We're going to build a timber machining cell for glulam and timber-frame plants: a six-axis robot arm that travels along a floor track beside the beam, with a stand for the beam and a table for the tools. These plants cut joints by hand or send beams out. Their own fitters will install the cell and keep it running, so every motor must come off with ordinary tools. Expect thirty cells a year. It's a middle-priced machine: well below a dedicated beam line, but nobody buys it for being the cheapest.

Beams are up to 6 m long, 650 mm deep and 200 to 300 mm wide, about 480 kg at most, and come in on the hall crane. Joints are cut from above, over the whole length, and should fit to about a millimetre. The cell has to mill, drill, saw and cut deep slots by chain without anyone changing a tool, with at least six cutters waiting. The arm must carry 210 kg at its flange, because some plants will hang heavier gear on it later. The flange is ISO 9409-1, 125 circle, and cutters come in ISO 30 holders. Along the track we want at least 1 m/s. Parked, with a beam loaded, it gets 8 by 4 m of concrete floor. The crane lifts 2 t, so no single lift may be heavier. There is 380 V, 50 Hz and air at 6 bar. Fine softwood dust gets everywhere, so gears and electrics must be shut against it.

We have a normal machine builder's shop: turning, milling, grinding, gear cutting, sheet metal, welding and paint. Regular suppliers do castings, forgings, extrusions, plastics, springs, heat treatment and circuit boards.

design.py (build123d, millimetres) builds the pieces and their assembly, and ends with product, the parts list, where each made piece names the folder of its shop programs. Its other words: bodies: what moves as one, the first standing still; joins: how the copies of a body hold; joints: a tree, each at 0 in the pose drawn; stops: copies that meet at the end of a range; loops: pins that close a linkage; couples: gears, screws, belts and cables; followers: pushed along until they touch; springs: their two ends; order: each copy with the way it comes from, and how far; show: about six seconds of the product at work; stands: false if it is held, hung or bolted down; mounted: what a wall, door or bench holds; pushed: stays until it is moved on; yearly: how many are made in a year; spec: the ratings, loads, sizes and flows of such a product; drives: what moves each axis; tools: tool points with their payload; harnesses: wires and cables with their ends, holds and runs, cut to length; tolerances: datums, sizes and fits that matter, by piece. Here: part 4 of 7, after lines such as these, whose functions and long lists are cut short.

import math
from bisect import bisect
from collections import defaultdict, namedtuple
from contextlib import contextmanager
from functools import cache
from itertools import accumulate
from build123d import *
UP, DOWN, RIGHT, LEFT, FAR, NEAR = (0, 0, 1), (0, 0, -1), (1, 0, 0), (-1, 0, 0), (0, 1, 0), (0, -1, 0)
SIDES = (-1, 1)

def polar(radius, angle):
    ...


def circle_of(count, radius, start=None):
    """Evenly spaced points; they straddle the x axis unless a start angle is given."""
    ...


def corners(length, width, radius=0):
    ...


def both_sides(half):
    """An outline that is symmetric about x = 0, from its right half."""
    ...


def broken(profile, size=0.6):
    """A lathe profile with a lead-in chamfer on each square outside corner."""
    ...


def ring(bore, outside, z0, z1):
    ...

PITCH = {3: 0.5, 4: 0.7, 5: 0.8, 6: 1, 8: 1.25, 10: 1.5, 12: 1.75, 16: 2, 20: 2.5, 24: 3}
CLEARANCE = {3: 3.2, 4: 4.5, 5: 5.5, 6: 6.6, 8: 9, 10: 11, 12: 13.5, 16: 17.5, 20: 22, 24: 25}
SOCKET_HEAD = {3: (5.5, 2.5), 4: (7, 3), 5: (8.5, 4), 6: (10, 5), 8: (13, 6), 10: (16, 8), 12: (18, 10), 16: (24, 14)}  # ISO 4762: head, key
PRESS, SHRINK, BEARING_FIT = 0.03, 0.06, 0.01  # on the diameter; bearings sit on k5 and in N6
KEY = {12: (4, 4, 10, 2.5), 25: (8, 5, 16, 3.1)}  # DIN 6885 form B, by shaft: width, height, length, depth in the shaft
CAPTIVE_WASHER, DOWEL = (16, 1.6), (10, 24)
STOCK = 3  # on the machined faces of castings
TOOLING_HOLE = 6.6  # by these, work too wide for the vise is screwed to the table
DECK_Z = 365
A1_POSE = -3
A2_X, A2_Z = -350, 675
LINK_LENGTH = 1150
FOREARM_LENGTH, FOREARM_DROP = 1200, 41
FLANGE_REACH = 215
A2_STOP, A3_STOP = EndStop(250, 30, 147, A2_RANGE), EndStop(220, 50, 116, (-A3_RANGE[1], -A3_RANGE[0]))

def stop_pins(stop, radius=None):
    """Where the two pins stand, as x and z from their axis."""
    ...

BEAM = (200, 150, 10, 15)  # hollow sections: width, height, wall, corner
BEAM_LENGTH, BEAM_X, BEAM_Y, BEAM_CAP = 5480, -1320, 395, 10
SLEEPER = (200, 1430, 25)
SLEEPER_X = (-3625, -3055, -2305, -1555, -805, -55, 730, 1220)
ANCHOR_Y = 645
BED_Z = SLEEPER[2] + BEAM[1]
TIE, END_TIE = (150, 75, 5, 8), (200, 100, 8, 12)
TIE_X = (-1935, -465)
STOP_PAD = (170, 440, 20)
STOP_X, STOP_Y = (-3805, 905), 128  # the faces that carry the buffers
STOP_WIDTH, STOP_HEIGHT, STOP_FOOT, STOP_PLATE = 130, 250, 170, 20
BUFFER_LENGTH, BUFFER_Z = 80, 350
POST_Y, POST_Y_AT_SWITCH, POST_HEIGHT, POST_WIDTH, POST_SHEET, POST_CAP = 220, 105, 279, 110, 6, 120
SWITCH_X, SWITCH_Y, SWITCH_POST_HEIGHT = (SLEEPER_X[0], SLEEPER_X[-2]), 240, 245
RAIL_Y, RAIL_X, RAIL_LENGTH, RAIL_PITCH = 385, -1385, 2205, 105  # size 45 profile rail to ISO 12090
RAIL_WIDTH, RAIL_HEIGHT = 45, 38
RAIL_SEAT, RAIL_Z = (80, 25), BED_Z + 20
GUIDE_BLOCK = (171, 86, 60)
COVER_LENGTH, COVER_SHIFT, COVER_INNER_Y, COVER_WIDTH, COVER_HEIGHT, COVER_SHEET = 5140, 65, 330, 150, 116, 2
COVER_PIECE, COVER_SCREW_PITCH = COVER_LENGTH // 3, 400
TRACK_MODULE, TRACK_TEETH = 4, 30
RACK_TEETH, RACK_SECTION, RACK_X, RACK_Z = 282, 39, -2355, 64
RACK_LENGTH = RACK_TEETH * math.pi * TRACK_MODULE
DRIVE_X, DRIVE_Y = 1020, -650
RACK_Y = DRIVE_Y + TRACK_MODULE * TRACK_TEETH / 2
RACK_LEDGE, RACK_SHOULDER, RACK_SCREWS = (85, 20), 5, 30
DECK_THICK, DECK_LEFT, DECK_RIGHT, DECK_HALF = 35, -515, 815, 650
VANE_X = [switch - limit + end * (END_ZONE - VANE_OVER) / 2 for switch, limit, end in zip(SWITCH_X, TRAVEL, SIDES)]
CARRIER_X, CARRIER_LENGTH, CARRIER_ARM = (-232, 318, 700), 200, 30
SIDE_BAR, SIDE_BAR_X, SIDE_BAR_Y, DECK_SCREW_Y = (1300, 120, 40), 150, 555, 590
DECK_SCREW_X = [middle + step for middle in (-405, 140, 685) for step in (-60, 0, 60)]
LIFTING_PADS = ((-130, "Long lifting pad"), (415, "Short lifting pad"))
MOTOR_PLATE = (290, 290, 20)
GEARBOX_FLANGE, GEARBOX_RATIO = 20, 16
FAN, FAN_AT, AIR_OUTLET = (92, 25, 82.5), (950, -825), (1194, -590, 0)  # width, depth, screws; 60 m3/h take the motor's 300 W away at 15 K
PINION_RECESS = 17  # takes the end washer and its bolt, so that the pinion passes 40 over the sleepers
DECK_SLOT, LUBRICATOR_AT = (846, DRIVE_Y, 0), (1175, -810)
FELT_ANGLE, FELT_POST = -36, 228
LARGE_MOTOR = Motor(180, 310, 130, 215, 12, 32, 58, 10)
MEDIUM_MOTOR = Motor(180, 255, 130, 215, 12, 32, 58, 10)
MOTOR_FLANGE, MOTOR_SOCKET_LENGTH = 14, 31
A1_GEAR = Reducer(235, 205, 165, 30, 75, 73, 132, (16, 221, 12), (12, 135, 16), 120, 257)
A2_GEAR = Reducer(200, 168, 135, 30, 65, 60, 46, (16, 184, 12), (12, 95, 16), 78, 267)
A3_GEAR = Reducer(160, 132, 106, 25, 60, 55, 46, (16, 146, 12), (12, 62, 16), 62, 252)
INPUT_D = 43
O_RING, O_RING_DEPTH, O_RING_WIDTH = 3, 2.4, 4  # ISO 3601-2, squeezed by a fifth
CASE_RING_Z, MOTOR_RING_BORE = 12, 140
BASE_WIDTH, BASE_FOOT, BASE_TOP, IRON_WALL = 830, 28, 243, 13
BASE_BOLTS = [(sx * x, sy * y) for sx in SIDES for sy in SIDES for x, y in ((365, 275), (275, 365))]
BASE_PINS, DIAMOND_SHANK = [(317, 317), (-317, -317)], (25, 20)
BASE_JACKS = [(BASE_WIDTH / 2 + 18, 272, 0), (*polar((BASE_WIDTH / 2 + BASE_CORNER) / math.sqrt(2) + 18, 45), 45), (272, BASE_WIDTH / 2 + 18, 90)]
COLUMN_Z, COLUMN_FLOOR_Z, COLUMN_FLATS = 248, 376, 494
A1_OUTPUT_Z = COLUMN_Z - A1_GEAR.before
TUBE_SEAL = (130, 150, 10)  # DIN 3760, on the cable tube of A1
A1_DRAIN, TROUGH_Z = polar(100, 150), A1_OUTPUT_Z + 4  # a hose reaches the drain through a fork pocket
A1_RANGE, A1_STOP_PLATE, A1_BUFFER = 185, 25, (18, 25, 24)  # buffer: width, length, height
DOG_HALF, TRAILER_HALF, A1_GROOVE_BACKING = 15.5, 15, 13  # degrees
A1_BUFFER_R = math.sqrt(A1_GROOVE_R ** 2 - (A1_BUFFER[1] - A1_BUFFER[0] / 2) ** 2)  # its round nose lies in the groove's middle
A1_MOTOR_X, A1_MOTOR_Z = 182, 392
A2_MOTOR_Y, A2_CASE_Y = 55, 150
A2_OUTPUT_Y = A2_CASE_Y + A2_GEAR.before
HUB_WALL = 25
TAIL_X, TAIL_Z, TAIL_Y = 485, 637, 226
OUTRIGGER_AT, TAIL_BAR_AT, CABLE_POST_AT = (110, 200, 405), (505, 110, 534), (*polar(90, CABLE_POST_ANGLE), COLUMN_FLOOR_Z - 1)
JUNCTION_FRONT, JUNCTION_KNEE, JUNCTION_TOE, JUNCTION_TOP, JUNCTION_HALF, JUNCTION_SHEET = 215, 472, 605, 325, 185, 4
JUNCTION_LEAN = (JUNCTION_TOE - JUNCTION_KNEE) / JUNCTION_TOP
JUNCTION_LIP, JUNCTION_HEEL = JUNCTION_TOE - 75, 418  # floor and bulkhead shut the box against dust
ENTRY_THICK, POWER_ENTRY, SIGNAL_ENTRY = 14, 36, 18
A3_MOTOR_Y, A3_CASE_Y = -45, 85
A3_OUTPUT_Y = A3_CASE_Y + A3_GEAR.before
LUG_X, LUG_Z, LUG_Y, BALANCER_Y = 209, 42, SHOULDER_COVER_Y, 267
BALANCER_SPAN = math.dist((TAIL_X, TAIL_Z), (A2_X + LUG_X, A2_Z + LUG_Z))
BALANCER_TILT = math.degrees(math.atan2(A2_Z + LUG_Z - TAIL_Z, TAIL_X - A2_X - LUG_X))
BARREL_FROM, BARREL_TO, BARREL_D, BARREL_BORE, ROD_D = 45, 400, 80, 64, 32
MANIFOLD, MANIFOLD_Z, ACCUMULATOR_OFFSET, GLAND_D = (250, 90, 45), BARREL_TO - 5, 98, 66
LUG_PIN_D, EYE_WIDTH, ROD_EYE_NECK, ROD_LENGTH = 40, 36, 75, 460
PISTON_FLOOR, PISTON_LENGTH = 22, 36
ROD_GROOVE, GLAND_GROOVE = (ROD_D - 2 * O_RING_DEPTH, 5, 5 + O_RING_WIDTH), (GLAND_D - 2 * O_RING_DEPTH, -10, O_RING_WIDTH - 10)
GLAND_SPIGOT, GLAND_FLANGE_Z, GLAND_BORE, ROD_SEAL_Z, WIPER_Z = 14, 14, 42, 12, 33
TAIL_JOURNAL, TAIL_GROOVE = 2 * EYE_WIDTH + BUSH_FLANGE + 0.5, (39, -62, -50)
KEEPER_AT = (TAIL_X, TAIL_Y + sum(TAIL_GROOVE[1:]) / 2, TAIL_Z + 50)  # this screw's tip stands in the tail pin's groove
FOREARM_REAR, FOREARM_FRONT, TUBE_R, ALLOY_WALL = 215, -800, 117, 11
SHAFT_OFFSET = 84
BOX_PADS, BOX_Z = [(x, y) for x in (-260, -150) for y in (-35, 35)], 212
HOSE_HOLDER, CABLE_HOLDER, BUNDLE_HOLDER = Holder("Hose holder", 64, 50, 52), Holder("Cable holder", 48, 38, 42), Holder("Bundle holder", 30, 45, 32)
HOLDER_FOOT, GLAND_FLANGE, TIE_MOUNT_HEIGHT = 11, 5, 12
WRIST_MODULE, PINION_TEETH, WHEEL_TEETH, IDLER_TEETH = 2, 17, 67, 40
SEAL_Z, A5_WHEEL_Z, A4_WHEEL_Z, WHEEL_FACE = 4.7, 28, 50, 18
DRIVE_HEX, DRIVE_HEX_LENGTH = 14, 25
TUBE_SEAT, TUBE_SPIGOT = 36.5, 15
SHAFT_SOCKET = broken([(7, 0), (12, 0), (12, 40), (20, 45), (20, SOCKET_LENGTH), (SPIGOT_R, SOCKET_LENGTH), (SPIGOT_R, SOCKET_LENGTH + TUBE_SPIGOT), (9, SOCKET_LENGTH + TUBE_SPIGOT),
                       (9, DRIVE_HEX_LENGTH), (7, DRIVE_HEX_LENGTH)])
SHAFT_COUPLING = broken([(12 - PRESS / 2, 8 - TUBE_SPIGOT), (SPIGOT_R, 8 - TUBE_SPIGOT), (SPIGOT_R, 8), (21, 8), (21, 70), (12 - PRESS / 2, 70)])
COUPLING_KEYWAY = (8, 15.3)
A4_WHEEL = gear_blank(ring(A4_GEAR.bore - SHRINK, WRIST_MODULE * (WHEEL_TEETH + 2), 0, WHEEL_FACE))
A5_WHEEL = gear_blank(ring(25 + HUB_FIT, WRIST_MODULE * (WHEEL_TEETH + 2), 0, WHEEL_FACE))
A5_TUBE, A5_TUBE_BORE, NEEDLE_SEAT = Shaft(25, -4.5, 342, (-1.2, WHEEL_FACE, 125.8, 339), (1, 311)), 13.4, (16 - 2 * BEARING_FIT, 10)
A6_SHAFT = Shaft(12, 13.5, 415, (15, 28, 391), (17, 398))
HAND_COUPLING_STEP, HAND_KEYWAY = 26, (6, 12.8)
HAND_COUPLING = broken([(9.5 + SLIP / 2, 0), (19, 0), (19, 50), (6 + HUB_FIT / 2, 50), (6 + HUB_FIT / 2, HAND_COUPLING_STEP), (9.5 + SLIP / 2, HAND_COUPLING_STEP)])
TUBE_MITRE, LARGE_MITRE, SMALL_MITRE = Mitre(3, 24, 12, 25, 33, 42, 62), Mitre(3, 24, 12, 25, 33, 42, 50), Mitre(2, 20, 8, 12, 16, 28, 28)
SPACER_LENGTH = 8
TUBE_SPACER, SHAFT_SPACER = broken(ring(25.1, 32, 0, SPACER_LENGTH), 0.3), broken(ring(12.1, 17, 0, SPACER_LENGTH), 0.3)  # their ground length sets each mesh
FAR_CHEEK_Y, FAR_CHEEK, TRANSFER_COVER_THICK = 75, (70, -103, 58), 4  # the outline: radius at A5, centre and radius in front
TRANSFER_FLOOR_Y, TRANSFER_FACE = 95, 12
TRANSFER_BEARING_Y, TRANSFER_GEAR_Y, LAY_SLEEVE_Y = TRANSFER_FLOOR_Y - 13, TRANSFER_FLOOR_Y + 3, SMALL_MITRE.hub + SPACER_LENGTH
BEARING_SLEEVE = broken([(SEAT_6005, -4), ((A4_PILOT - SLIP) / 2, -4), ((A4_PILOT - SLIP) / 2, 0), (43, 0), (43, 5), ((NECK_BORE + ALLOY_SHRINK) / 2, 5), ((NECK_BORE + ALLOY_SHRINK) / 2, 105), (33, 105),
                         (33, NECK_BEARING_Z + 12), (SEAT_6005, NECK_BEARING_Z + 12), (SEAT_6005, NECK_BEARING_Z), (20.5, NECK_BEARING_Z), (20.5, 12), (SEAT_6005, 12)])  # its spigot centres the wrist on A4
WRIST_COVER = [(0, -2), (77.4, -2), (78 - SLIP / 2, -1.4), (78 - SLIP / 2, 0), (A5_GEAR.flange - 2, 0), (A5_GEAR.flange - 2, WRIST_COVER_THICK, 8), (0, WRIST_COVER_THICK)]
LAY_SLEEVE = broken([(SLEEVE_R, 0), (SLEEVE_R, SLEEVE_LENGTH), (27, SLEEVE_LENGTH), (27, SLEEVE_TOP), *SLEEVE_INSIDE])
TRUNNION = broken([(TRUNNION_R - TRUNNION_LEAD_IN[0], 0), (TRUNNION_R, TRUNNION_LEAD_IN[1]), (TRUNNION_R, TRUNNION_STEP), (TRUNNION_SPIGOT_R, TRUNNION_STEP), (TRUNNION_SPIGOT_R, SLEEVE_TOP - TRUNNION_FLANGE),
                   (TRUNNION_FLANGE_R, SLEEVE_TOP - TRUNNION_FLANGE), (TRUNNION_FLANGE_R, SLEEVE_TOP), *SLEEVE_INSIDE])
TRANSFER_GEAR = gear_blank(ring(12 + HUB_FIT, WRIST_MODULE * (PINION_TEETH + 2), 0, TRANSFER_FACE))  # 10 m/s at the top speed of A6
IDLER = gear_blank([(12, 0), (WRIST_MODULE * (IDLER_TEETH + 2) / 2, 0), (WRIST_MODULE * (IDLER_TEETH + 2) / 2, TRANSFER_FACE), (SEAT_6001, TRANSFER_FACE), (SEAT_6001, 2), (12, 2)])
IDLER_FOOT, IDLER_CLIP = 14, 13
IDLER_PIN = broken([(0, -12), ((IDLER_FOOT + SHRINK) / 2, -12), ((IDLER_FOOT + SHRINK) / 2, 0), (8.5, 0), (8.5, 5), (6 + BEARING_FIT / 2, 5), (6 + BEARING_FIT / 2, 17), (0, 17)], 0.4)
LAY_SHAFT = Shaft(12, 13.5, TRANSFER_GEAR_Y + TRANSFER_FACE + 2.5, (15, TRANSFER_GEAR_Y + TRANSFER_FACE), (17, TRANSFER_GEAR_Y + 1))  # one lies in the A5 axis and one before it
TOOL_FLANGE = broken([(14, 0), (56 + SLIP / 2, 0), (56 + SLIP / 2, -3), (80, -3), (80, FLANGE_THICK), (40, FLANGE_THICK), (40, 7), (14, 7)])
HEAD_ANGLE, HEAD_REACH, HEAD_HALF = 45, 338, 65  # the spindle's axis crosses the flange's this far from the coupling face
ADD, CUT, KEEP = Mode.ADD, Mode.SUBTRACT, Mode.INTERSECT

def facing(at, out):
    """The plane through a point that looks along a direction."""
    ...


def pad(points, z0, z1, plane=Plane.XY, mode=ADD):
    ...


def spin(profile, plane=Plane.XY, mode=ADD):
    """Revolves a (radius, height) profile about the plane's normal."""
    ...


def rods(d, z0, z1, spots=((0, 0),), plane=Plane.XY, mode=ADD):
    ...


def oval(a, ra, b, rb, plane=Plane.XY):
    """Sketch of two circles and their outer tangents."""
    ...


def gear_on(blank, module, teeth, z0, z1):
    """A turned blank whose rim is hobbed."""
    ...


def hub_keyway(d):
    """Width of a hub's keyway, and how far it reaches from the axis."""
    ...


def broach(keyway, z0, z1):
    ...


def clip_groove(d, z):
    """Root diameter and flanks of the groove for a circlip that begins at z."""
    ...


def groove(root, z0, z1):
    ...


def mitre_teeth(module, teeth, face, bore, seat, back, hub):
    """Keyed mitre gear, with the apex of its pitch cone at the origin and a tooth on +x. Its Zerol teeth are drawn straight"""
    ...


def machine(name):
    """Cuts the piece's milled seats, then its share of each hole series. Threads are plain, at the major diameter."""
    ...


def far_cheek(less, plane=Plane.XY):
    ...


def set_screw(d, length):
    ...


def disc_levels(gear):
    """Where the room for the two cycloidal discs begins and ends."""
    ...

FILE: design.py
def make_shaft_socket():
    with BuildPart() as socket:
        spin(SHAFT_SOCKET)
        pad(circle_of(6, (DRIVE_HEX + 0.1) / math.sqrt(3), 0), 0, DRIVE_HEX_LENGTH, mode=CUT)
    return socket.part


def make_shaft_coupling():
    with BuildPart() as coupling:
        spin(SHAFT_COUPLING)
        broach(COUPLING_KEYWAY, 8 - TUBE_SPIGOT, 70)
        machine("Shaft coupling")
    return coupling.part


def make_set_screw():
    return set_screw(6, 10)


def make_short_set_screw():
    return set_screw(5, 5)


def make_hand_coupling():
    with BuildPart() as coupling:
        spin(HAND_COUPLING)
        broach(HAND_KEYWAY, 0, HAND_COUPLING_STEP - 2)
        broach(hub_keyway(A6_SHAFT.d), HAND_COUPLING_STEP, 50)
        machine("Hand coupling")
    return coupling.part


def make_a4_wheel():
    with BuildPart() as wheel:
        gear_on(A4_WHEEL, WRIST_MODULE, WHEEL_TEETH, 0, WHEEL_FACE)
    return wheel.part


def make_a5_wheel():
    with BuildPart() as wheel:
        gear_on(A5_WHEEL, WRIST_MODULE, WHEEL_TEETH, 0, WHEEL_FACE)
        broach(hub_keyway(A5_TUBE.d), 0, WHEEL_FACE)
    return wheel.part


def keyed_shaft(shaft, bore=0):
    """A ground bar with lead-ins, circlip grooves, and keyways on +x."""
    width, _, length, depth = KEY[shaft.d]
    spin(broken(ring(bore, shaft.d + BEARING_FIT, shaft.start, shaft.end), 0.5))
    for z in shaft.clips:
        groove(*clip_groove(shaft.d, z))
    for z in shaft.keys:
        extrude(oval((z, 0), width / 2, (z + length, 0), width / 2, facing((shaft.d / 2 - depth, 0, 0), RIGHT)), depth + 1, dir=RIGHT, mode=CUT)


def make_a5_tube():
    with BuildPart() as tube:
        keyed_shaft(A5_TUBE, A5_TUBE_BORE)
        r, end = NEEDLE_SEAT[0] / 2, A5_TUBE.end
        spin([(0, end - NEEDLE_SEAT[1]), (r, end - NEEDLE_SEAT[1]), (r, end - 0.5), (r + 0.5, end), (0, end)], mode=CUT)
    return tube.part


def make_a6_shaft():
    with BuildPart() as shaft:
        keyed_shaft(A6_SHAFT)
    return shaft.part


def make_lay_shaft():
    with BuildPart() as shaft:
        keyed_shaft(LAY_SHAFT)
    return shaft.part


def make_tube_spacer():
    with BuildPart() as spacer:
        spin(TUBE_SPACER)
    return spacer.part


def make_shaft_spacer():
    with BuildPart() as spacer:
        spin(SHAFT_SPACER)
    return spacer.part


def make_tube_mitre_gear():
    with BuildPart() as gear:
        mitre_teeth(*TUBE_MITRE)
    return gear.part


def make_large_mitre_gear():
    with BuildPart() as gear:
        mitre_teeth(*LARGE_MITRE)
    return gear.part


def make_small_mitre_gear():
    with BuildPart() as gear:
        mitre_teeth(*SMALL_MITRE)
    return gear.part


def make_bearing_sleeve():
    with BuildPart() as sleeve:
        spin(BEARING_SLEEVE)
    return sleeve.part


def make_lay_sleeve():
    with BuildPart() as sleeve:
        spin(LAY_SLEEVE)
    return sleeve.part


def make_trunnion():
    with BuildPart() as trunnion:
        spin(TRUNNION)
        machine("Trunnion")
    return trunnion.part


def make_wrist_cover():
    with BuildPart() as cover:
        spin(WRIST_COVER)
        machine("Wrist cover")
    return cover.part


def make_transfer_gear():
    with BuildPart() as gear:
        gear_on(TRANSFER_GEAR, WRIST_MODULE, PINION_TEETH, 0, TRANSFER_FACE)
        broach(hub_keyway(LAY_SHAFT.d), 0, TRANSFER_FACE)
    return gear.part


def make_idler():
    with BuildPart() as idler:
        gear_on(IDLER, WRIST_MODULE, IDLER_TEETH, 0, TRANSFER_FACE)
    return idler.part


def make_idler_pin():
    with BuildPart() as pin:
        spin(IDLER_PIN)
        groove(*clip_groove(12, IDLER_CLIP))
    return pin.part


def make_transfer_cover():
    with BuildPart() as cover:
        extrude(far_cheek(4.5), TRANSFER_COVER_THICK)
        machine("Transfer cover")
    return cover.part


def make_tool_flange():
    with BuildPart() as flange:
        spin(TOOL_FLANGE)
        machine("Tool flange")
    return flange.part


def make_wrist_buffer():
    with BuildPart() as buffer:
        spin([(0, -6), (3, -6), (3, 0), (10, 0), (10, 8, 1.5), (0, 8)])
    return buffer.part


def make_flange_pin():
    with BuildPart() as pin:
        spin(broken([(0, 0), (5, 0), (5, 30), (0, 30)]))
    return pin.part


def make_base_pin():
    with BuildPart() as pin:
        spin(broken([(0, 0), (10, 0), (10, 50), (0, 50)], 1))
    return pin.part


def make_diamond_pin():  # its head is relieved toward the round pin, so it only stops the base from turning; the base covers its shank
    with BuildPart() as pin:
        d, depth = DIAMOND_SHANK
        spin(broken([(0, depth + 3), (10, depth + 3), (10, depth + 25), (0, depth + 25)], 1))
        pad(both_sides([(1.5, -10.5), (7.5, 0), (1.5, 10.5)]), depth, depth + 25, mode=KEEP)
        rods(12, depth - 1, depth + 3)
        spin(broken([(0, 0), ((d + SHRINK) / 2, 0), ((d + SHRINK) / 2, depth - 0.3), (0, depth - 0.3)], 0.5))
    return pin.part


# ---------------------------------------------------------------- the assembly plan: where each copy sits, what holds it, and when it goes in

Bore = namedtuple("Bore", "at way d depth kind pitch above")  # kind: drill, sink, ream, ream blind, tap or tap through
PLACES, HOLES, BODIES, JOINS, ORDER, WHERE = defaultdict(list), defaultdict(dict), {"ground": []}, [], [], {}
bench = {"body": "ground", "frame": Location(), "steps": ORDER}


def work_on(body, frame=None):
    bench.update(body=body, frame=bench["frame"] if frame is None else frame)


def at(origin, out=UP, turn=0):
    """A place whose z looks along out."""
    return facing(origin, out).location * Rot(0, 0, turn)


def point(frame, p=(0, 0, 0)):
    return [round(v, 3) for v in (frame * Pos(*p)).position]


def direction(frame, way=UP):
    return [round(v, 6) for v in (frame * Pos(*way)).position - frame.position]


def place(name, spot=Location(), body=None):
    PLACES[name].append(bench["frame"] * spot)
    copy = f"{name}-{len(PLACES[name])}"
    WHERE[copy] = PLACES[name][-1]
    BODIES.setdefault(body or bench["body"], []).append(copy)
    return copy


def body_of(copy):
    return next(body for body, members in BODIES.items() if copy in members)


def bring(names, way=UP, **words):
    bench["steps"].append({"put": list(names), **({} if "path" in words or "in_place" in words else {"from": direction(bench["frame"], way), "travel": 300}), **words})


def put(name, spot=Location(), way=UP, body=None, travel=None, **joined):
    """Puts one copy in, and joins it as the keywords say: weld=[...], press=..."""
    copy = place(name, spot, body)
    bring([copy], way, **({"travel": travel} if travel else {}))
    for kind, others in joined.items():
        JOINS.extend([copy, other, kind] for other in ([others] if isinstance(others, str) else others))
    return copy


@contextmanager
def aside(name, way=UP, **words):
    """What is put inside this block is built on the bench, and then goes in as one."""
    outer, frame, steps = bench["steps"], bench["frame"], []
    bench["steps"] = steps
    yield
    outer.append({"group": name, "steps": steps})
    bench.update(steps=outer, frame=frame)
    bring(["@" + name], way, **words)


def hole(copy, mouth, d, depth, kind="drill", pitch=None, above=0.2):
    """Notes a hole of that copy's piece; it runs along the mouth's -z."""
    local = WHERE[copy].inverse() * bench["frame"] * mouth
    spot = tuple(point(local))
    key = (*(round(v, 1) + 0 for v in spot), d)
    HOLES[copy.rpartition("-")[0]].setdefault(key, Bore(spot, tuple(direction(local, DOWN)), d, depth, kind, pitch or PITCH.get(d), above))


def tap(copy, mouth, d, engaged, wall=None, pitch=None):
    """A thread for a screw that goes in so far; with a wall it runs through."""
    hole(copy, mouth, d, wall or math.ceil(engaged + 2 * (pitch or PITCH[d])), "tap through" if wall else "tap", pitch)


def fasten(seat, spots, size, length, through, into, wall=None, sunk=0, kind="Screw", beside=None, wide=None):
    """A hole series with its screws: the heads bear on the seat, pass (copy, thickness) in turn, and thread into the last copy.

    Under an overhang each screw is brought in from the side: beside(x, y) gives that move.
    """
    names = []
    for x, y, *_ in spots:
        head, grip = seat * Pos(x, y, 0), 0
        if sunk:
            hole(through[0][0], head * Pos(0, 0, sunk), (CAPTIVE_WASHER if kind == "Washer screw" else SOCKET_HEAD[size])[0] + (2 if size > 8 else 1), sunk, "sink")
        for copy, thickness in through:
            hole(copy, head * Pos(0, 0, -grip), wide or CLEARANCE[size], thickness)
            grip += thickness
        tap(into, head * Pos(0, 0, -grip), size, length - grip, wall)
        names.append(place(f"{kind} M{size}x{length}", head, body_of(into)))
        if beside:
            bring([names.pop()], path=[direction(bench["frame"] * seat, move) for move in ((0, 0, length + 1.2 * sunk + 2), beside(x, y))])
    if names:
        bring(names, direction(seat), travel=length + 2)


def fasten_with_nuts(seat, spots, size, length, through):
    """Screws and self-locking nuts, where the sheet is too thin for a thread."""
    for x, y in spots:
        head, grip = seat * Pos(x, y, 0), 0
        for copy, thickness in through:
            hole(copy, head * Pos(0, 0, -grip), CLEARANCE[size], thickness)
            grip += thickness
        put(f"Screw M{size}x{length}", head, direction(seat), travel=length + 2)
        put(f"Nut M{size}", head * at((0, 0, -grip), DOWN), direction(seat, DOWN), travel=length - grip + 2)


def outward(x, y):
    return 2 * x, 2 * y, 0


def screw_in(name, mouth, into, d, engaged, wall=None, pitch=None, beside=None):
    """A bought part that has its own threaded stud."""
    tap(into, mouth, d, engaged, wall, pitch)
    copy = place(name, mouth, body_of(into))
    if beside:
        bring([copy], path=[direction(WHERE[copy], move) for move in ((0, 0, engaged + 5), beside)])
    else:
        bring([copy], direction(mouth), travel=engaged + 5)
    return copy


def pair(x=0, y=0):
    return [(-x, -y), (x, y)]


def put_motor(name, motor, seat, rotor_body):
    stator, rotor = place(name, seat), place(name + " rotor", seat, rotor_body)
    inside = [place(name + " brake", seat * Pos(0, 0, motor.length - 82)), place(name + " resolver", seat * Pos(0, 0, motor.length - 36))]
    bring([stator, rotor, *inside], direction(seat))
    return stator, rotor


def fasten_motor(stator, motor, seat, housing, wall):
    length = 35 if motor.screw > 8 and wall and wall > 21 else 30
    fasten(seat * Pos(0, 0, MOTOR_FLANGE), circle_of(4, motor.bolt_circle / 2), motor.screw, length, [(stator, MOTOR_FLANGE)], housing, wall)


def fit_motor(name, motor, gear_name, seat, housing, rotor_body, wall=None):
    """A motor goes in and comes out with its reducer's input gear, which a key and a set screw hold."""
    with aside(f"motor of {rotor_body}", direction(seat)):
        stator, rotor = put_motor(name, motor, seat, rotor_body)
        gear = put(gear_name, seat, direction(seat, DOWN), rotor_body)
        mouth = seat * at((-INPUT_D / 2, 0, -16), LEFT)
        tap(gear, mouth, 5, 5, wall=7)
        put("Short set screw", seat * at((-motor.shaft / 2 - 5, 0, -16), LEFT), direction(mouth), rotor_body, 10)
        if motor is LARGE_MOTOR:  # its flange closes an oil bath
            put("Motor ring", seat * Pos(0, 0, O_RING_DEPTH / 2), direction(seat, DOWN))
    fasten_motor(stator, motor, seat, housing, wall)
    return stator, rotor, gear


def reducer_parts(axis, gear, seat, case_body, output_body):
    """Case and output first, then seal, bearings, discs and crankshafts."""
    parts = [place(f"{axis} reducer", seat, case_body), place(f"{axis} output", seat, output_body), place(f"{axis} lip seal", seat * Pos(0, 0, 7 - gear.before), case_body)]
    parts += [place(f"{axis} main bearing", seat * Pos(0, 0, z), case_body) for z in (18 - gear.before, gear.behind - (39 if gear.crank else 13))]
    if gear.crank:
        low, high = disc_levels(gear)
        parts += [place(f"{axis} cycloidal disc", seat * Pos(0, 0, low + share * (high - low)) * Rot(0, 0, turn), output_body) for share, turn in ((0.25, 0), (0.75, 120))]
        parts += [place(f"{axis} crankshaft", seat * Pos(x, y, 0), output_body) for x, y in circle_of(3, gear.crank, 0)]
    return parts


def fasten_case(gear, seat, case, housing, length, wall=None, sunk=0):
    count, radius, size = gear.case_screws
    fasten(seat * at((0, 0, sunk - gear.thick), DOWN), circle_of(count, radius), size, length, [(case, gear.thick - sunk)], housing, wall)


def fasten_output(gear, seat, output, link, grip, length, **words):
    count, radius, size = gear.output_screws
    fasten(seat * at((0, 0, -gear.before - grip), DOWN), circle_of(count, radius), size, length, [(link, grip)], output, **words)


def fit_bearing(size, spot, way, housing_body, shaft_body):
    rings = place(f"Bearing {size} outer", spot, housing_body), place(f"Bearing {size} inner", spot, shaft_body)
    bring(rings, way)
    return rings


def seat_bearings(bearings, housing, shaft):
    for outer, inner in bearings:
        JOINS.extend([[outer, housing, "press"], [inner, shaft, "press"]])


def fit_dowel(mouth, into, kind="drill"):
    """Presses a dowel half way in."""
    hole(into, mouth, DOWEL[0], DOWEL[1] / 2, kind)
    put("Dowel", mouth * Pos(0, 0, -DOWEL[1] / 2), direction(mouth), body_of(into), DOWEL[1], press=into)


def fit_key(shaft, spot, k, body):
    put(f"Key {shaft.d}", spot * Pos(0, 0, shaft.keys[k]), direction(spot, RIGHT), body, 10)


def fit_clip(d, spot, way, body):
    put(f"Circlip {d}", spot, way, body)


def clip_shaft(shaft, spot, k, way, body):
    fit_clip(shaft.d, spot * Pos(0, 0, shaft.clips[k]), way, body)


def fit_plug(mouth, housing, wall):
    """A flush plug of an oil bath: the upper of each two is its filler, level and vent, the lower its drain"""
    screw_in("Taper plug", mouth, housing, 12, 10, wall if wall < 20 else None, 1.5)
    if wall >= 20:
        hole(housing, mouth, 8, wall)


def zero_hole(link, mouth):
    """At an axis's mastering angle a two-pin gauge enters this hole and its fellow in the next link"""
    hole(link, mouth, 6, 8, "ream blind", above=1.5)


def fit_stops(stop, axis, casting):
    for x, z in stop_pins(stop):
        spot = axis * at((x, stop.face_y, z), FAR)
        with aside(f"stop pin {len(PLACES['Stop pin']) + 1}", FAR):
            put("Stop pin", spot, press=casting)
            put("Stop sleeve", spot, NEAR)


def fit_holder(holder, foot, carrier, wall=None, nuts=False):
    """A conduit holder; gives its hold for the harness."""
    copy = put(holder.name, foot, direction(foot), travel=6)
    screws = foot * Pos(0, 0, HOLDER_FOOT), pair(y=holder.screws), 6
    if nuts:
        fasten_with_nuts(*screws, 30, [(copy, HOLDER_FOOT), (carrier, wall)])
    else:
        fasten(*screws, 20, [(copy, HOLDER_FOOT)], carrier, wall)
    return {"by": copy, "at": point(WHERE[copy], (0, 0, holder.height)), "along": direction(WHERE[copy], RIGHT)}


def fit_tie(foot, carrier, bundle, wall=None):
    """A tie mount; gives the hold for a bundle so many mm across."""
    mount = put("Tie mount", foot, direction(foot), travel=20)
    fasten(foot * Pos(-16, 0, 6), [(0, 0)], 5, 12 if wall else 16, [(mount, 6)], carrier, wall, TIE_MOUNT_HEIGHT - 6)
    return {"tie": mount, "at": point(WHERE[mount], (0, 0, TIE_MOUNT_HEIGHT + bundle / 2)), "along": direction(WHERE[mount], RIGHT)}


def fit_entry(name, bore, y, z, bulkhead):
    """A sealed cable entry on the junction box's bulkhead; gives its hold for the harness."""
    spot = Plane(origin=(JUNCTION_HEEL - JUNCTION_LEAN * z, y, z), x_dir=FAR, z_dir=(-1, 0, -JUNCTION_LEAN)).location
    entry = put(name, spot, direction(spot))
    hole(bulkhead, spot, bore + 7, JUNCTION_SHEET)
    fasten(spot * Pos(0, 0, ENTRY_THICK), pair(bore / 2 + 11), 5, 20, [(entry, ENTRY_THICK)], bulkhead, JUNCTION_SHEET)
    return {"by": entry, "at": point(WHERE[entry], (0, 0, ENTRY_THICK / 2)), "along": direction(WHERE[entry])}


def fit_jack(spot, reach):
    """A block on the deck whose screw pushes along the spot's -x; a nut locks it."""
    jack = jack_blocks[len(jacks_set)]
    mouth = spot * at((10, 0, 14), RIGHT)
    tap(jack, mouth, 10, 20, wall=20)
    with aside(f"screw of {jack}", direction(mouth), travel=30):
        jacks_set.append(put("Bolt M10x40", mouth * Pos(0, 0, 20 - reach)))
        put("Nut M10", mouth, direction(mouth, DOWN), travel=45)


CARRIAGE = Pos(0, 0, DECK_Z)
COLUMN = CARRIAGE * Rot(0, 0, A1_POSE)
LINK = COLUMN * Pos(A2_X, 0, A2_Z)
FOREARM = LINK * Pos(0, 0, LINK_LENGTH - FOREARM_DROP)
STACK = FOREARM * at((FOREARM_FRONT, 0, 0), LEFT)
WRIST = FOREARM * Pos(-FOREARM_LENGTH, 0, 0)
FLANGE = WRIST * at((-FLANGE_REACH, 0, 0), LEFT)
BALANCER = COLUMN * Pos(TAIL_X, BALANCER_Y, TAIL_Z) * Rot(0, BALANCER_TILT - 90, 0)
SPINDLE_ON_HEAD = Pos(0, 0, HEAD_REACH) * Rot(0, -HEAD_ANGLE, 0)
ACROSS, UPRIGHT, OVER = Rot(0, 0, 90), Rot(0, 90, 0), Rot(180, 0, 0)
HANDED = {-1: Rot(0, 0, 180), 1: Location()}

# The bed is welded and machined; its M20 floor anchors and its levelling screws belong to the site, and may stand 35 over the sleepers
sleepers = [put("Sleeper", Pos(x, 0, 0)) for x in SLEEPER_X]
for side in SIDES:
    hole(sleepers[0], Pos(SLEEPER_X[0], side * ANCHOR_Y, SLEEPER[2]), 22, SLEEPER[2])
    for end in SIDES:  # for the levelling screws
        tap(sleepers[0], Pos(SLEEPER_X[0] + end * 60, side * (ANCHOR_Y + 30), SLEEPER[2]), 16, 0, wall=SLEEPER[2])
beams = {side: put("Side beam", Pos(BEAM_X, side * BEAM_Y, BED_Z - BEAM[1] / 2), weld=sleepers) for side in SIDES}
for side in SIDES:
    for end in SIDES:
        put("Beam cap", at((BEAM_X + end * BEAM_LENGTH / 2, side * BEAM_Y, BED_Z - BEAM[1] / 2), (end, 0, 0), 90), (end, 0, 0), weld=beams[side])
for x in TIE_X:
    put("Cross tie", Pos(x, 0, BED_Z - BEAM[3] - TIE[1] / 2) * ACROSS, weld=beams.values())
stop_frames, stop_pads = [Pos(x, 0, BED_Z) * HANDED[end] for x, end in zip(STOP_X, SIDES)], []
for frame in stop_frames:
    tie = put("End tie", frame * Pos(STOP_FOOT / 2, 0, -STOP_PAD[2] - END_TIE[1] / 2) * ACROSS, weld=beams.values())
    stop_pads.append(put("Stop pad", frame * Pos(STOP_FOOT / 2, 0, -STOP_PAD[2]), weld=tie))
rail_frames = {side: Pos(RAIL_X, 0, 0) * HANDED[side] for side in SIDES}
rail_seats = {(side, end): put("Rail seat", rail_frames[side] * Pos(end * RAIL_LENGTH / 2, COVER_INNER_Y + COVER_SHEET, BED_Z), weld=beams[side]) for side in SIDES for end in SIDES}
ledges = [put("Rack ledge", Pos(RACK_X + k * RACK_LENGTH / 2, -BEAM_Y - BEAM[0] / 2, RACK_Z), NEAR, weld=beams[-1]) for k in range(2)]
for end in SIDES:
    put("Cover frame", at((RAIL_X + COVER_SHIFT + end * COVER_LENGTH / 2, -BEAM_Y - 5, BED_Z), (end, 0, 0), -90), weld=beams[-1])

# Rails, rack, posts and stops
for (side, end), rail_seat in rail_seats.items():
    spot = rail_frames[side] * Pos(end * RAIL_LENGTH / 2, RAIL_Y, RAIL_Z)
    count = RAIL_LENGTH // RAIL_PITCH
    fasten(spot * Pos(0, 0, 21), [((k - count // 2) * RAIL_PITCH, 0) for k in range(count)], 12, 35, [(put("Rail", spot), 21)], rail_seat, RAIL_Z - BED_Z, RAIL_HEIGHT - 21)
blocks = {(side, x): put("Guide block", Pos(x, side * RAIL_Y, RAIL_Z), RIGHT, "carriage", RAIL_X + RAIL_LENGTH + 110 - x) for side in SIDES for x in CARRIER_X}
rack_spot = Pos(RACK_X, RACK_Y, RACK_Z)
rack = put("Rack", rack_spot)
for half, ledge in enumerate(ledges):
    fasten(rack_spot * Pos(half * RACK_LENGTH / 2, 22, 27), [((k + 0.5) * RACK_LENGTH / RACK_SCREWS, 0) for k in range(RACK_SCREWS // 2)], 10, 45, [(rack, 27)], ledge, RACK_LEDGE[1], RACK_SECTION - 27)
guard = put("Rack guard", rack_spot * Pos(0, 0, RACK_SECTION))
fasten(rack_spot * Pos(RACK_LENGTH / 2, 22, RACK_SECTION + 3), [(6 * k * RACK_LENGTH / RACK_SCREWS, 0) for k in range(-2, 3)], 6, 12, [(guard, 3)], rack, wide=7.5)
switches, holds = [], {}
for x, sleeper in zip(SLEEPER_X, sleepers):
    has_switch = x in SWITCH_X
    for side in SIDES:
        spot = Pos(x, POST_Y_AT_SWITCH if has_switch and side > 0 else side * POST_Y, SLEEPER[2]) * HANDED[side]
        with aside(f"post {len(PLACES['Post']) + 1}"):
            post = put("Post", spot)
            put("Post cap", spot * Pos(0, 0, POST_HEIGHT), weld=post)
        fasten(spot * Pos(0, -42, POST_SHEET), pair(32), 10, 20, [(post, POST_SHEET)], sleeper, SLEEPER[2], kind="Bolt", beside=lambda x, y: (0, -70, 400))
    if has_switch:
        spot = Pos(x, SWITCH_Y - 30, SLEEPER[2])
        post = place("Switch post", spot)
        bring([post], path=[[0, 12, 0], [0, 0, 400]])
        fasten(spot * Pos(0, -36, POST_SHEET), pair(12), 8, 20, [(post, POST_SHEET)], sleeper, SLEEPER[2])
        switches.append(put("Limit switch", spot * Pos(0, 32, SWITCH_POST_HEIGHT)))
        fasten(spot * Pos(0, 32, SWITCH_POST_HEIGHT + 6), pair(26, 12), 5, 12, [(switches[-1], 6)], post, POST_SHEET)
        holds[switches[-1]] = fit_tie(spot * at((-24, 0, 140), FAR, 90), post, 4.7, POST_SHEET)
bed_stud = screw_in("Earth stud", Pos(SLEEPER_X[1] - 60, -580, SLEEPER[2]), sleepers[1], 8, 12, SLEEPER[2])
buffers = []
for frame, stop_pad in zip(stop_frames, stop_pads):
    for side in SIDES:
        spot = frame * Pos(0, side * STOP_Y, 0)
        with aside(f"stop {len(buffers) + 1}"):
            foot = put("Stop foot", spot)
            face = put("Stop face", spot * at((0, 0, 0), RIGHT), weld=foot)
            put("Stop gusset", spot * at((STOP_PLATE, STOP_PLATE / 2, STOP_PLATE), NEAR), weld=[foot, face])
        fasten(spot * Pos(100, 0, STOP_PLATE), corners(70, 80), 12, 35, [(foot, STOP_PLATE)], stop_pad, STOP_PAD[2])
        buffers.append(screw_in("Buffer", spot * at((0, 0, BUFFER_Z - BED_Z), LEFT), face, 12, 18, STOP_PLATE))

# Carriage sides, rail covers and deck
work_on("carriage")
side_bars, block_top = {}, RAIL_Z + GUIDE_BLOCK[2]
for side in SIDES:
    with aside(f"carriage side {len(side_bars) + 1}"):
        side_bars[side] = put("Side bar", Pos(SIDE_BAR_X, side * SIDE_BAR_Y, DECK_Z - DECK_THICK))
        carriers = [put("Carrier", Pos(x, side * RAIL_Y, block_top) * HANDED[side], DOWN, weld=side_bars[side]) for x in CARRIER_X]
    for x, carrier in zip(CARRIER_X, carriers):
        fasten(Pos(x, side * RAIL_Y, block_top + 17), corners(80, 60), 10, 30, [(carrier, 17)], blocks[side, x], sunk=CARRIER_ARM - 17)
        for end in SIDES:
            hole(carrier, WHERE[carrier] * Pos(end * 70, 95, -40), TOOLING_HOLE, 33)
work_on("ground")
for side in SIDES:
    for k in (-1, 0, 1):
        middle = k * COVER_PIECE - COVER_SHIFT
        spot = rail_frames[side] * Pos(middle, COVER_INNER_Y, BED_Z)
        cover = put("Rail cover", spot)
        for x in (-COVER_SCREW_PITCH, 0, COVER_SCREW_PITCH):
            fasten(spot * at((x, 0, 13), NEAR), [(0, 0)], 6, 12, [(cover, COVER_SHEET)], rail_seats[side, 1 if middle + x > 0 else -1])
for side, end in ((-1, -1), (1, -1), (1, 1)):
    spot = Pos(RAIL_X - COVER_SHIFT + end * COVER_LENGTH / 2, side * BEAM_Y, BED_Z) * Rot(0, 0, 90 * end)
    fasten(spot * Pos(0, -25, 4), pair(20) + pair(60), 6, 12, [(put("End plate", spot), 4)], beams[side], BEAM[2])
work_on("carriage", CARRIAGE)
base_jacks = [Rot(0, 0, 90 * k) * Pos(x, y, 0) * Rot(0, 0, turn) for k in range(4) for x, y, turn in BASE_JACKS]
drive_jack = Pos(DRIVE_X, DRIVE_Y - MOTOR_PLATE[1] / 2 - 18, 0) * Rot(0, 0, -90)
jacks_set = []
with aside("deck"):
    deck = put("Deck")
    jack_blocks = [put("Jack block", spot, weld=deck) for spot in (drive_jack, *base_jacks)]
    for x in VANE_X:
        put("Switch vane", Pos(x, SWITCH_Y, -DECK_THICK), DOWN, weld=deck)
    felt_spot = Pos(DRIVE_X, DRIVE_Y, -DECK_THICK) * Pos(*polar(TRACK_MODULE * TRACK_TEETH, FELT_ANGLE))
    felt_post = put("Felt pinion post", felt_spot, DOWN, weld=deck)
    put("Edge grommet", Pos(*DECK_SLOT), travel=45)
    holds["track tie"] = fit_tie(at((690, -830, -DECK_THICK), DOWN, -45), deck, 16)
for side in SIDES:
    fasten(Pos(0, side * DECK_SCREW_Y, 0), [(x, 0) for x in DECK_SCREW_X], 16, 60, [(deck, DECK_THICK)], side_bars[side], SIDE_BAR[2])
    for x, name in LIFTING_PADS:
        lifting_pad = put(name, Pos(x, side * 570, 0))
        tap(lifting_pad, Pos(x, side * 570, 15), 16, 0, wall=15)
        fasten(Pos(x, side * 570, 15), pair(27), 10, 30, [(lifting_pad, 15)], deck)

# Track drive
pinion_turn = 90 + math.degrees((DRIVE_X - RACK_X) % (math.pi * TRACK_MODULE) / (TRACK_MODULE * TRACK_TEETH / 2))
drive = Pos(DRIVE_X, DRIVE_Y, MOTOR_PLATE[2])
motor_seat = drive * at((0, 0, GEARBOX_FLANGE), UP, 180)
pinion_spot = Pos(DRIVE_X, DRIVE_Y, RACK_Z + 1 - DECK_Z) * Rot(0, 0, pinion_turn)
with aside("track drive", path=[[0, -7.9, 0], [0, 0, 400]]):
    gearbox, gearbox_output = place("Track gearbox", drive), place("Track gearbox output", drive * Rot(0, 0, pinion_turn), "track pinion")
    bring([gearbox, gearbox_output])
    motor_plate = put("Motor plate", Pos(DRIVE_X, DRIVE_Y, 0), DOWN)
    fasten(drive * Pos(0, 0, GEARBOX_FLANGE), circle_of(4, 120, 15), 12, 35, [(gearbox, GEARBOX_FLANGE)], motor_plate, MOTOR_PLATE[2])
    put("Track pinion", pinion_spot, DOWN, "track pinion")
    washer = put("End washer", pinion_spot * Pos(0, 0, PINION_RECESS - 6), DOWN, "track pinion")
    fasten(pinion_spot * at((0, 0, PINION_RECESS - 6), DOWN), [(0, 0)], 16, 40, [(washer, 7)], gearbox_output, kind="Bolt")
fasten(drive, corners(240, 240), 16, 40, [(motor_plate, MOTOR_PLATE[2])], deck, DECK_THICK, kind="Bolt")
fit_jack(drive_jack, 8)
track_motor, track_rotor, gearbox_input = fit_motor("Medium motor", MEDIUM_MOTOR, "Track gearbox input", motor_seat, gearbox, "track rotor", GEARBOX_FLANGE)
felt_mouth = felt_spot * Rot(0, 0, 2 * FELT_ANGLE + 180 + 180 / TRACK_TEETH - pinion_turn) * at((0, 0, -FELT_POST), DOWN)
tap(felt_post, felt_mouth, 10, 14)
bring([place("Felt pinion axle", felt_spot * at((0, 0, -FELT_POST), DOWN, 55)), place("Felt pinion", felt_mouth, "felt pinion")], path=[[0, 0, -16], [*polar(200, FELT_ANGLE), 0]])
lubricator = put("Lubricator", Pos(*LUBRICATOR_AT, -DECK_THICK), NEAR)
fasten(Pos(LUBRICATOR_AT[0], LUBRICATOR_AT[1] - 10, 0), pair(20), 8, 50, [(deck, DECK_THICK)], lubricator)
fan_spot = at((*FAN_AT, -DECK_THICK), DOWN)
hood_fan = put("Filter fan", fan_spot, NEAR)
fasten(fan_spot * Pos(0, 0, FAN[1]), corners(FAN[2], FAN[2]), 4, 35, [(hood_fan, FAN[1])], deck)
holds |= {"base hose": fit_holder(HOSE_HOLDER, Pos(205, -68, 0), deck),
          "motor tie": fit_tie(Pos(515, -600, 0) * ACROSS, deck, 34), "tool tie": fit_tie(Pos(565, -600, 0) * ACROSS, deck, 20)}
earth_stud, bond_stud = (screw_in("Earth stud", Pos(x, y, 0), deck, 8, 12) for x, y in ((500, -400), (530, -300)))
round_spot, diamond_spot = (Pos(x, y, 0) * Rot(0, 0, 45) for x, y in BASE_PINS)
hole(deck, round_spot, 20, DECK_THICK, "ream")
put("Base pin", round_spot * Pos(0, 0, -25), press=deck)
hole(deck, diamond_spot, *DIAMOND_SHANK, "ream blind")
put("Diamond pin", diamond_spot * Pos(0, 0, -DIAMOND_SHANK[1]), press=deck)

# A1: the reducer goes under the column, the base under the reducer
work_on("column", COLUMN)
a1_seat, a1_motor_seat = Pos(0, 0, COLUMN_Z), at((A1_MOTOR_X, 0, A1_MOTOR_Z), UP, 180)

with aside("base and column"):
    column = put("Column")
    a1 = reducer_parts("A1", A1_GEAR, a1_seat, "column", "carriage")
    with aside("A1 gear", DOWN):
        bring([*a1, place("A1 centre gear", a1_seat, "a1 centre gear")])
        put("A1 case ring", a1_seat * Pos(0, 0, CASE_RING_Z))
    count, radius, size = A1_GEAR.case_screws
    under_flange, (first, *others, last) = a1_seat * at((0, 0, -A1_GEAR.thick), DOWN, 180), circle_of(count, radius)
    fasten(under_flange, others, size, 50, [(a1[0], A1_GEAR.thick)], column)
    stop_dog, dog_grip = put("Stop dog", under_flange, DOWN), 10
    fasten(under_flange * Pos(0, 0, dog_grip), [first, last], size, 60, [(stop_dog, dog_grip), (a1[0], A1_GEAR.thick)], column, sunk=A1_STOP_PLATE - dog_grip)
    with aside("base", DOWN):
        base = put("Base", Rot(0, 0, -A1_POSE), body="carriage")
        trough = Rot(0, 0, -A1_POSE) * Pos(0, 0, TROUGH_Z)
        with aside("trailing stop"):
            trailing_stop = put("Trailing stop", trough, body="trailing stop")
            trailing_buffers = [put("Trailing buffer", trough * Rot(0, 0, side * TRAILER_HALF) * Pos(A1_BUFFER_R, 0) * Rot(0, 0, 90 - side * 90), (0, side, 0), "trailing stop", glue=trailing_stop) for side in SIDES]
    fasten_output(A1_GEAR, a1_seat, a1[1], base, HUB_WALL, 50)
    drain = at((*A1_DRAIN, A1_OUTPUT_Z), DOWN)
    hole(base, drain * Pos(0, 0, HUB_WALL), CLEARANCE[24], HUB_WALL)
    hole(a1[1], drain, 8, A1_GEAR.before + disc_levels(A1_GEAR)[0])
    screw_in("Drain valve", drain, a1[1], 12, 10, pitch=1.5)
work_on("carriage", CARRIAGE)
for x, y in BASE_PINS:
    hole(base, at((x, y, 0), DOWN), 20.05, BASE_FOOT, "ream")
for x, y in circle_of(4, 202):  # these also drain the trough round the reducer
    hole(base, Pos(x, y, TROUGH_Z), TOOLING_HOLE, 16)
fasten(Pos(0, 0, BASE_FOOT - 2), BASE_BOLTS, 24, 60, [(base, BASE_FOOT - 2)], deck, DECK_THICK, kind="Bolt")
for spot in base_jacks:
    fit_jack(spot, 8)

# A2 and the link arm
work_on("column", COLUMN)
put("Tube seal", Pos(0, 0, COLUMN_FLOOR_Z - TUBE_SEAL[2]), travel=400, press=column)
zero_hole(column, at((0, -COLUMN_FLATS / 2, COLUMN_Z + 20), NEAR))
zero_hole(base, Rot(0, 0, -A1_POSE) * at((0, -260, BASE_TOP - 15), NEAR))
cable_post = screw_in("Cable post", Pos(*CABLE_POST_AT), column, 12, 11)
for side in SIDES:  # filler, suction, vent and level plugs of the two oil baths; sealant on the A2 motor's screws is left off
    for x, y in ((-40, 82), (62, 110)):
        screw_in("Oil plug", Pos(x, side * y, COLUMN_FLOOR_Z), column, 12, 10, 23, 1.5)
    for x, z in ((136, 0), (0, 136)):
        screw_in("Oil plug", at((A2_X + side * x, A2_MOTOR_Y - STOCK, A2_Z + side * z), NEAR), column, 12, 10, 28, 1.5)
a1_motor, a1_rotor, a1_input = fit_motor("Large motor", LARGE_MOTOR, "A1 input", a1_motor_seat, column, "a1 rotor")
a2_seat, a2_motor_seat = at((A2_X, A2_CASE_Y, A2_Z), NEAR), at((A2_X, A2_MOTOR_Y, A2_Z), NEAR, -90)
a2 = reducer_parts("A2", A2_GEAR, a2_seat, "column", "link arm")
with aside("A2 gear", FAR):
    bring(a2)
    put("A2 case ring", a2_seat * Pos(0, 0, CASE_RING_Z), NEAR)
fasten_case(A2_GEAR, a2_seat, a2[0], column, 50)
fit_stops(A2_STOP, Pos(A2_X, 0, A2_Z), column)
a2_motor, a2_rotor, a2_input = fit_motor("Large motor", LARGE_MOTOR, "A2 input", a2_motor_seat, column, "a2 rotor", 25)
work_on("link arm")
link_arm = put("Link arm", Pos(A2_X, 0, A2_Z), FAR)
fasten_output(A2_GEAR, a2_seat, a2[1], link_arm, HUB_WALL, 50)
zero_hole(column, at((A2_X - 206, A2_CASE_Y - 15, A2_Z), LEFT))
zero_hole(link_arm, at((A2_X - 217, A2_CASE_Y + 25, A2_Z), LEFT))
for y, z in ((A2_OUTPUT_Y, A2_Z), (A3_OUTPUT_Y, A2_Z + LINK_LENGTH)):
    for spot in circle_of(3, 14):
        hole(link_arm, at((A2_X, y + HUB_WALL, z), FAR) * Pos(*spot), TOOLING_HOLE, HUB_WALL)

# Balancer
work_on("balancer", BALANCER)
rod_z, gland_z = BALANCER_SPAN - ROD_EYE_NECK - ROD_LENGTH, MANIFOLD_Z + MANIFOLD[2]
with aside("balancer", path=[direction(BALANCER, (0, 0, -110)), direction(BALANCER, (0, 300, 0))]):
    barrel = put("Barrel")
    barrel_eye = put("Barrel eye", way=DOWN, weld=barrel)
    manifold = put("Manifold", Pos(0, 0, MANIFOLD_Z), weld=barrel)
    screw_in("Breather", at((-BARREL_D / 2, 0, BARREL_FROM + 14), LEFT), barrel, 8, 6, 9, 1)  # of the dry side
    with aside("piston and rod", travel=ROD_LENGTH):  # it goes in and comes out through the gland's seat
        piston_rod, piston_spot = put("Piston rod", Pos(0, 0, rod_z), body="balancer rod"), Pos(0, 0, rod_z - PISTON_FLOOR)
        put("Rod ring", Pos(0, 0, rod_z + sum(ROD_GROOVE[1:]) / 2), DOWN, "balancer rod")
        piston = put("Piston", piston_spot, DOWN, "balancer rod")
        fasten(piston_spot * at((0, 0, 0), DOWN), [(0, 0)], 16, 50, [(piston, PISTON_FLOOR)], piston_rod)
        put("Piston seal", piston_spot, DOWN, "balancer rod")
        bring([place("Guide ring", piston_spot, "balancer rod")], in_place="wound")
    with aside("gland"):
        gland = put("Rod gland", Pos(0, 0, gland_z))
        put("Rod seal", Pos(0, 0, gland_z + ROD_SEAL_Z), DOWN)
        put("Rod bush", Pos(0, 0, gland_z - GLAND_SPIGOT), DOWN, press=gland)
        put("Rod wiper", Pos(0, 0, gland_z + WIPER_Z), press=gland)
        put("Gland ring", Pos(0, 0, gland_z + sum(GLAND_GROOVE[1:]) / 2), DOWN)
    fasten(Pos(0, 0, gland_z + GLAND_FLANGE_Z), circle_of(4, 43), 10, 30, [(gland, GLAND_FLANGE_Z)], manifold)
    work_on("balancer rod")
    screw_in("Rod eye", Pos(0, 0, rod_z + ROD_LENGTH), piston_rod, 20, 30)
    work_on("balancer")
    put("Tail bush", at((0, -EYE_WIDTH, 0), FAR), NEAR, press=barrel_eye)
    gallery_z = MANIFOLD_Z + MANIFOLD[2] / 2
    for side in SIDES:
        mouth = at((side * MANIFOLD[0] / 2, 0, gallery_z), (side, 0, 0))
        hole(manifold, mouth, 10.5, (MANIFOLD[0] - GLAND_D) / 2 + 2)
        screw_in("Filling valve" if side > 0 else "Bursting disc", mouth, manifold, 12, 10, pitch=1.5)
        port = at((side * ACCUMULATOR_OFFSET, 0, MANIFOLD_Z), DOWN)
        screw_in("Accumulator", port, manifold, 16, 12, pitch=1.5)
        hole(manifold, port, 8, MANIFOLD[2] / 2)
    mouth = at((70, MANIFOLD[1] / 2, gallery_z), FAR)
    hole(manifold, mouth, 6, MANIFOLD[1] / 2)
    screw_in("Pressure gauge", mouth, manifold, 12, 10, pitch=1.5)
tail_spot, lug_spot = at((0, TAIL_Y - BALANCER_Y, 0), FAR), at((0, LUG_Y - BALANCER_Y, BALANCER_SPAN), FAR)
tail_pin, lug_pin = put("Tail pin", tail_spot, FAR, "column", press=column), put("Lug pin", lug_spot, FAR, "link arm")
for pin, head in ((tail_pin, tail_spot * Pos(0, 0, TAIL_JOURNAL + 10)), (lug_pin, lug_spot * Pos(0, 0, 6))):
    tap(pin, head, 12, 18)  # for a puller
fasten(lug_spot * Pos(0, 0, 6), pair(28), 6, 16, [(lug_pin, 6)], link_arm)
work_on("column", COLUMN)
keeper = Pos(*KEEPER_AT)
tap(column, keeper, 10, 30, wall=27)
put("Screw M10x30", keeper, travel=60)

# A3 and the forearm
work_on("forearm", FOREARM)
a3_seat, a3_motor_seat = at((0, A3_CASE_Y, FOREARM_DROP), NEAR), at((0, A3_MOTOR_Y, FOREARM_DROP), NEAR, -90)
with aside("forearm", NEAR):
    forearm = put("Forearm")
    a3 = reducer_parts("A3", A3_GEAR, a3_seat, "forearm", "link arm")
    bring(a3, FAR)
    fasten_case(A3_GEAR, a3_seat, a3[0], forearm, 45)
    fit_stops(A3_STOP, Pos(0, 0, FOREARM_DROP), forearm)
fasten_output(A3_GEAR, a3_seat, a3[1], link_arm, HUB_WALL, 50)
zero_hole(forearm, Pos(0, A3_CASE_Y - 15, FOREARM_DROP + 165.5))
zero_hole(link_arm, Pos(0, A3_CASE_Y + 25, FOREARM_DROP + 176))
for x, y, z in ((-198, 16, -170), (BOX_PADS[0][0], 52, 178), (FOREARM_REAR - 9, 80, 0)):
    for side in SIDES:
        hole(forearm, at((x, side * y, z), (0, side, 0)), TOOLING_HOLE, y + 1)
a3_motor, a3_rotor, a3_input = fit_motor("Medium motor", MEDIUM_MOTOR, "A3 input", a3_motor_seat, forearm, "a3 rotor", 22)


def mitre(apex, axis, mate, teeth=None):
    """Place of a mitre gear with a tooth toward its mate, or with its number of teeth, a gap."""
    return Plane(origin=apex, x_dir=mate, z_dir=axis).location * Rot(0, 0, 180 / teeth if teeth else 0)


def fit_cartridge(name, spot, body, **joined):
    """A sleeve with two bearings, a lay shaft and its mitre gear, built on the bench."""
    with aside(name.lower(), FAR):
        sleeve = put(name, spot * Pos(0, 0, LAY_SLEEVE_Y), **joined)
        bearings = [fit_bearing("6001", spot * Pos(0, 0, y), way, "swing", body) for y, way in ((LAY_SLEEVE_Y, NEAR), (TRANSFER_BEARING_Y, FAR))]
        with aside(body, NEAR):
            shaft = put("Lay shaft", spot, FAR, body)
            fit_key(LAY_SHAFT, spot, 0, body)
            gear = put("Small mitre gear", spot, NEAR, body)
            clip_shaft(LAY_SHAFT, spot, 0, NEAR, body)
            put("Shaft spacer", spot * Pos(0, 0, SMALL_MITRE.hub), FAR, body)
    seat_bearings(bearings, sleeve, shaft)
    return sleeve, gear


def fit_transfer_gear(shaft, spot, body):
    put("Shaft spacer", spot * Pos(0, 0, TRANSFER_GEAR_Y - SPACER_LENGTH), FAR, body)
    fit_key(shaft, spot, -1, body)
    gear = put("Transfer gear", spot * Pos(0, 0, TRANSFER_GEAR_Y), FAR, body)
    clip_shaft(shaft, spot, -1, FAR, body)
    return gear


# The wrist is built on the bench, from its gear housing outward. Its flanges and through threads take a film of sealant, left off
work_on("forearm", STACK)
shaft_bodies = {1: "a4 rotor", -1: "a5 rotor"}
shaft_spots = {side: Pos(side * SHAFT_OFFSET, 0, 0) * HANDED[side] for side in SIDES}
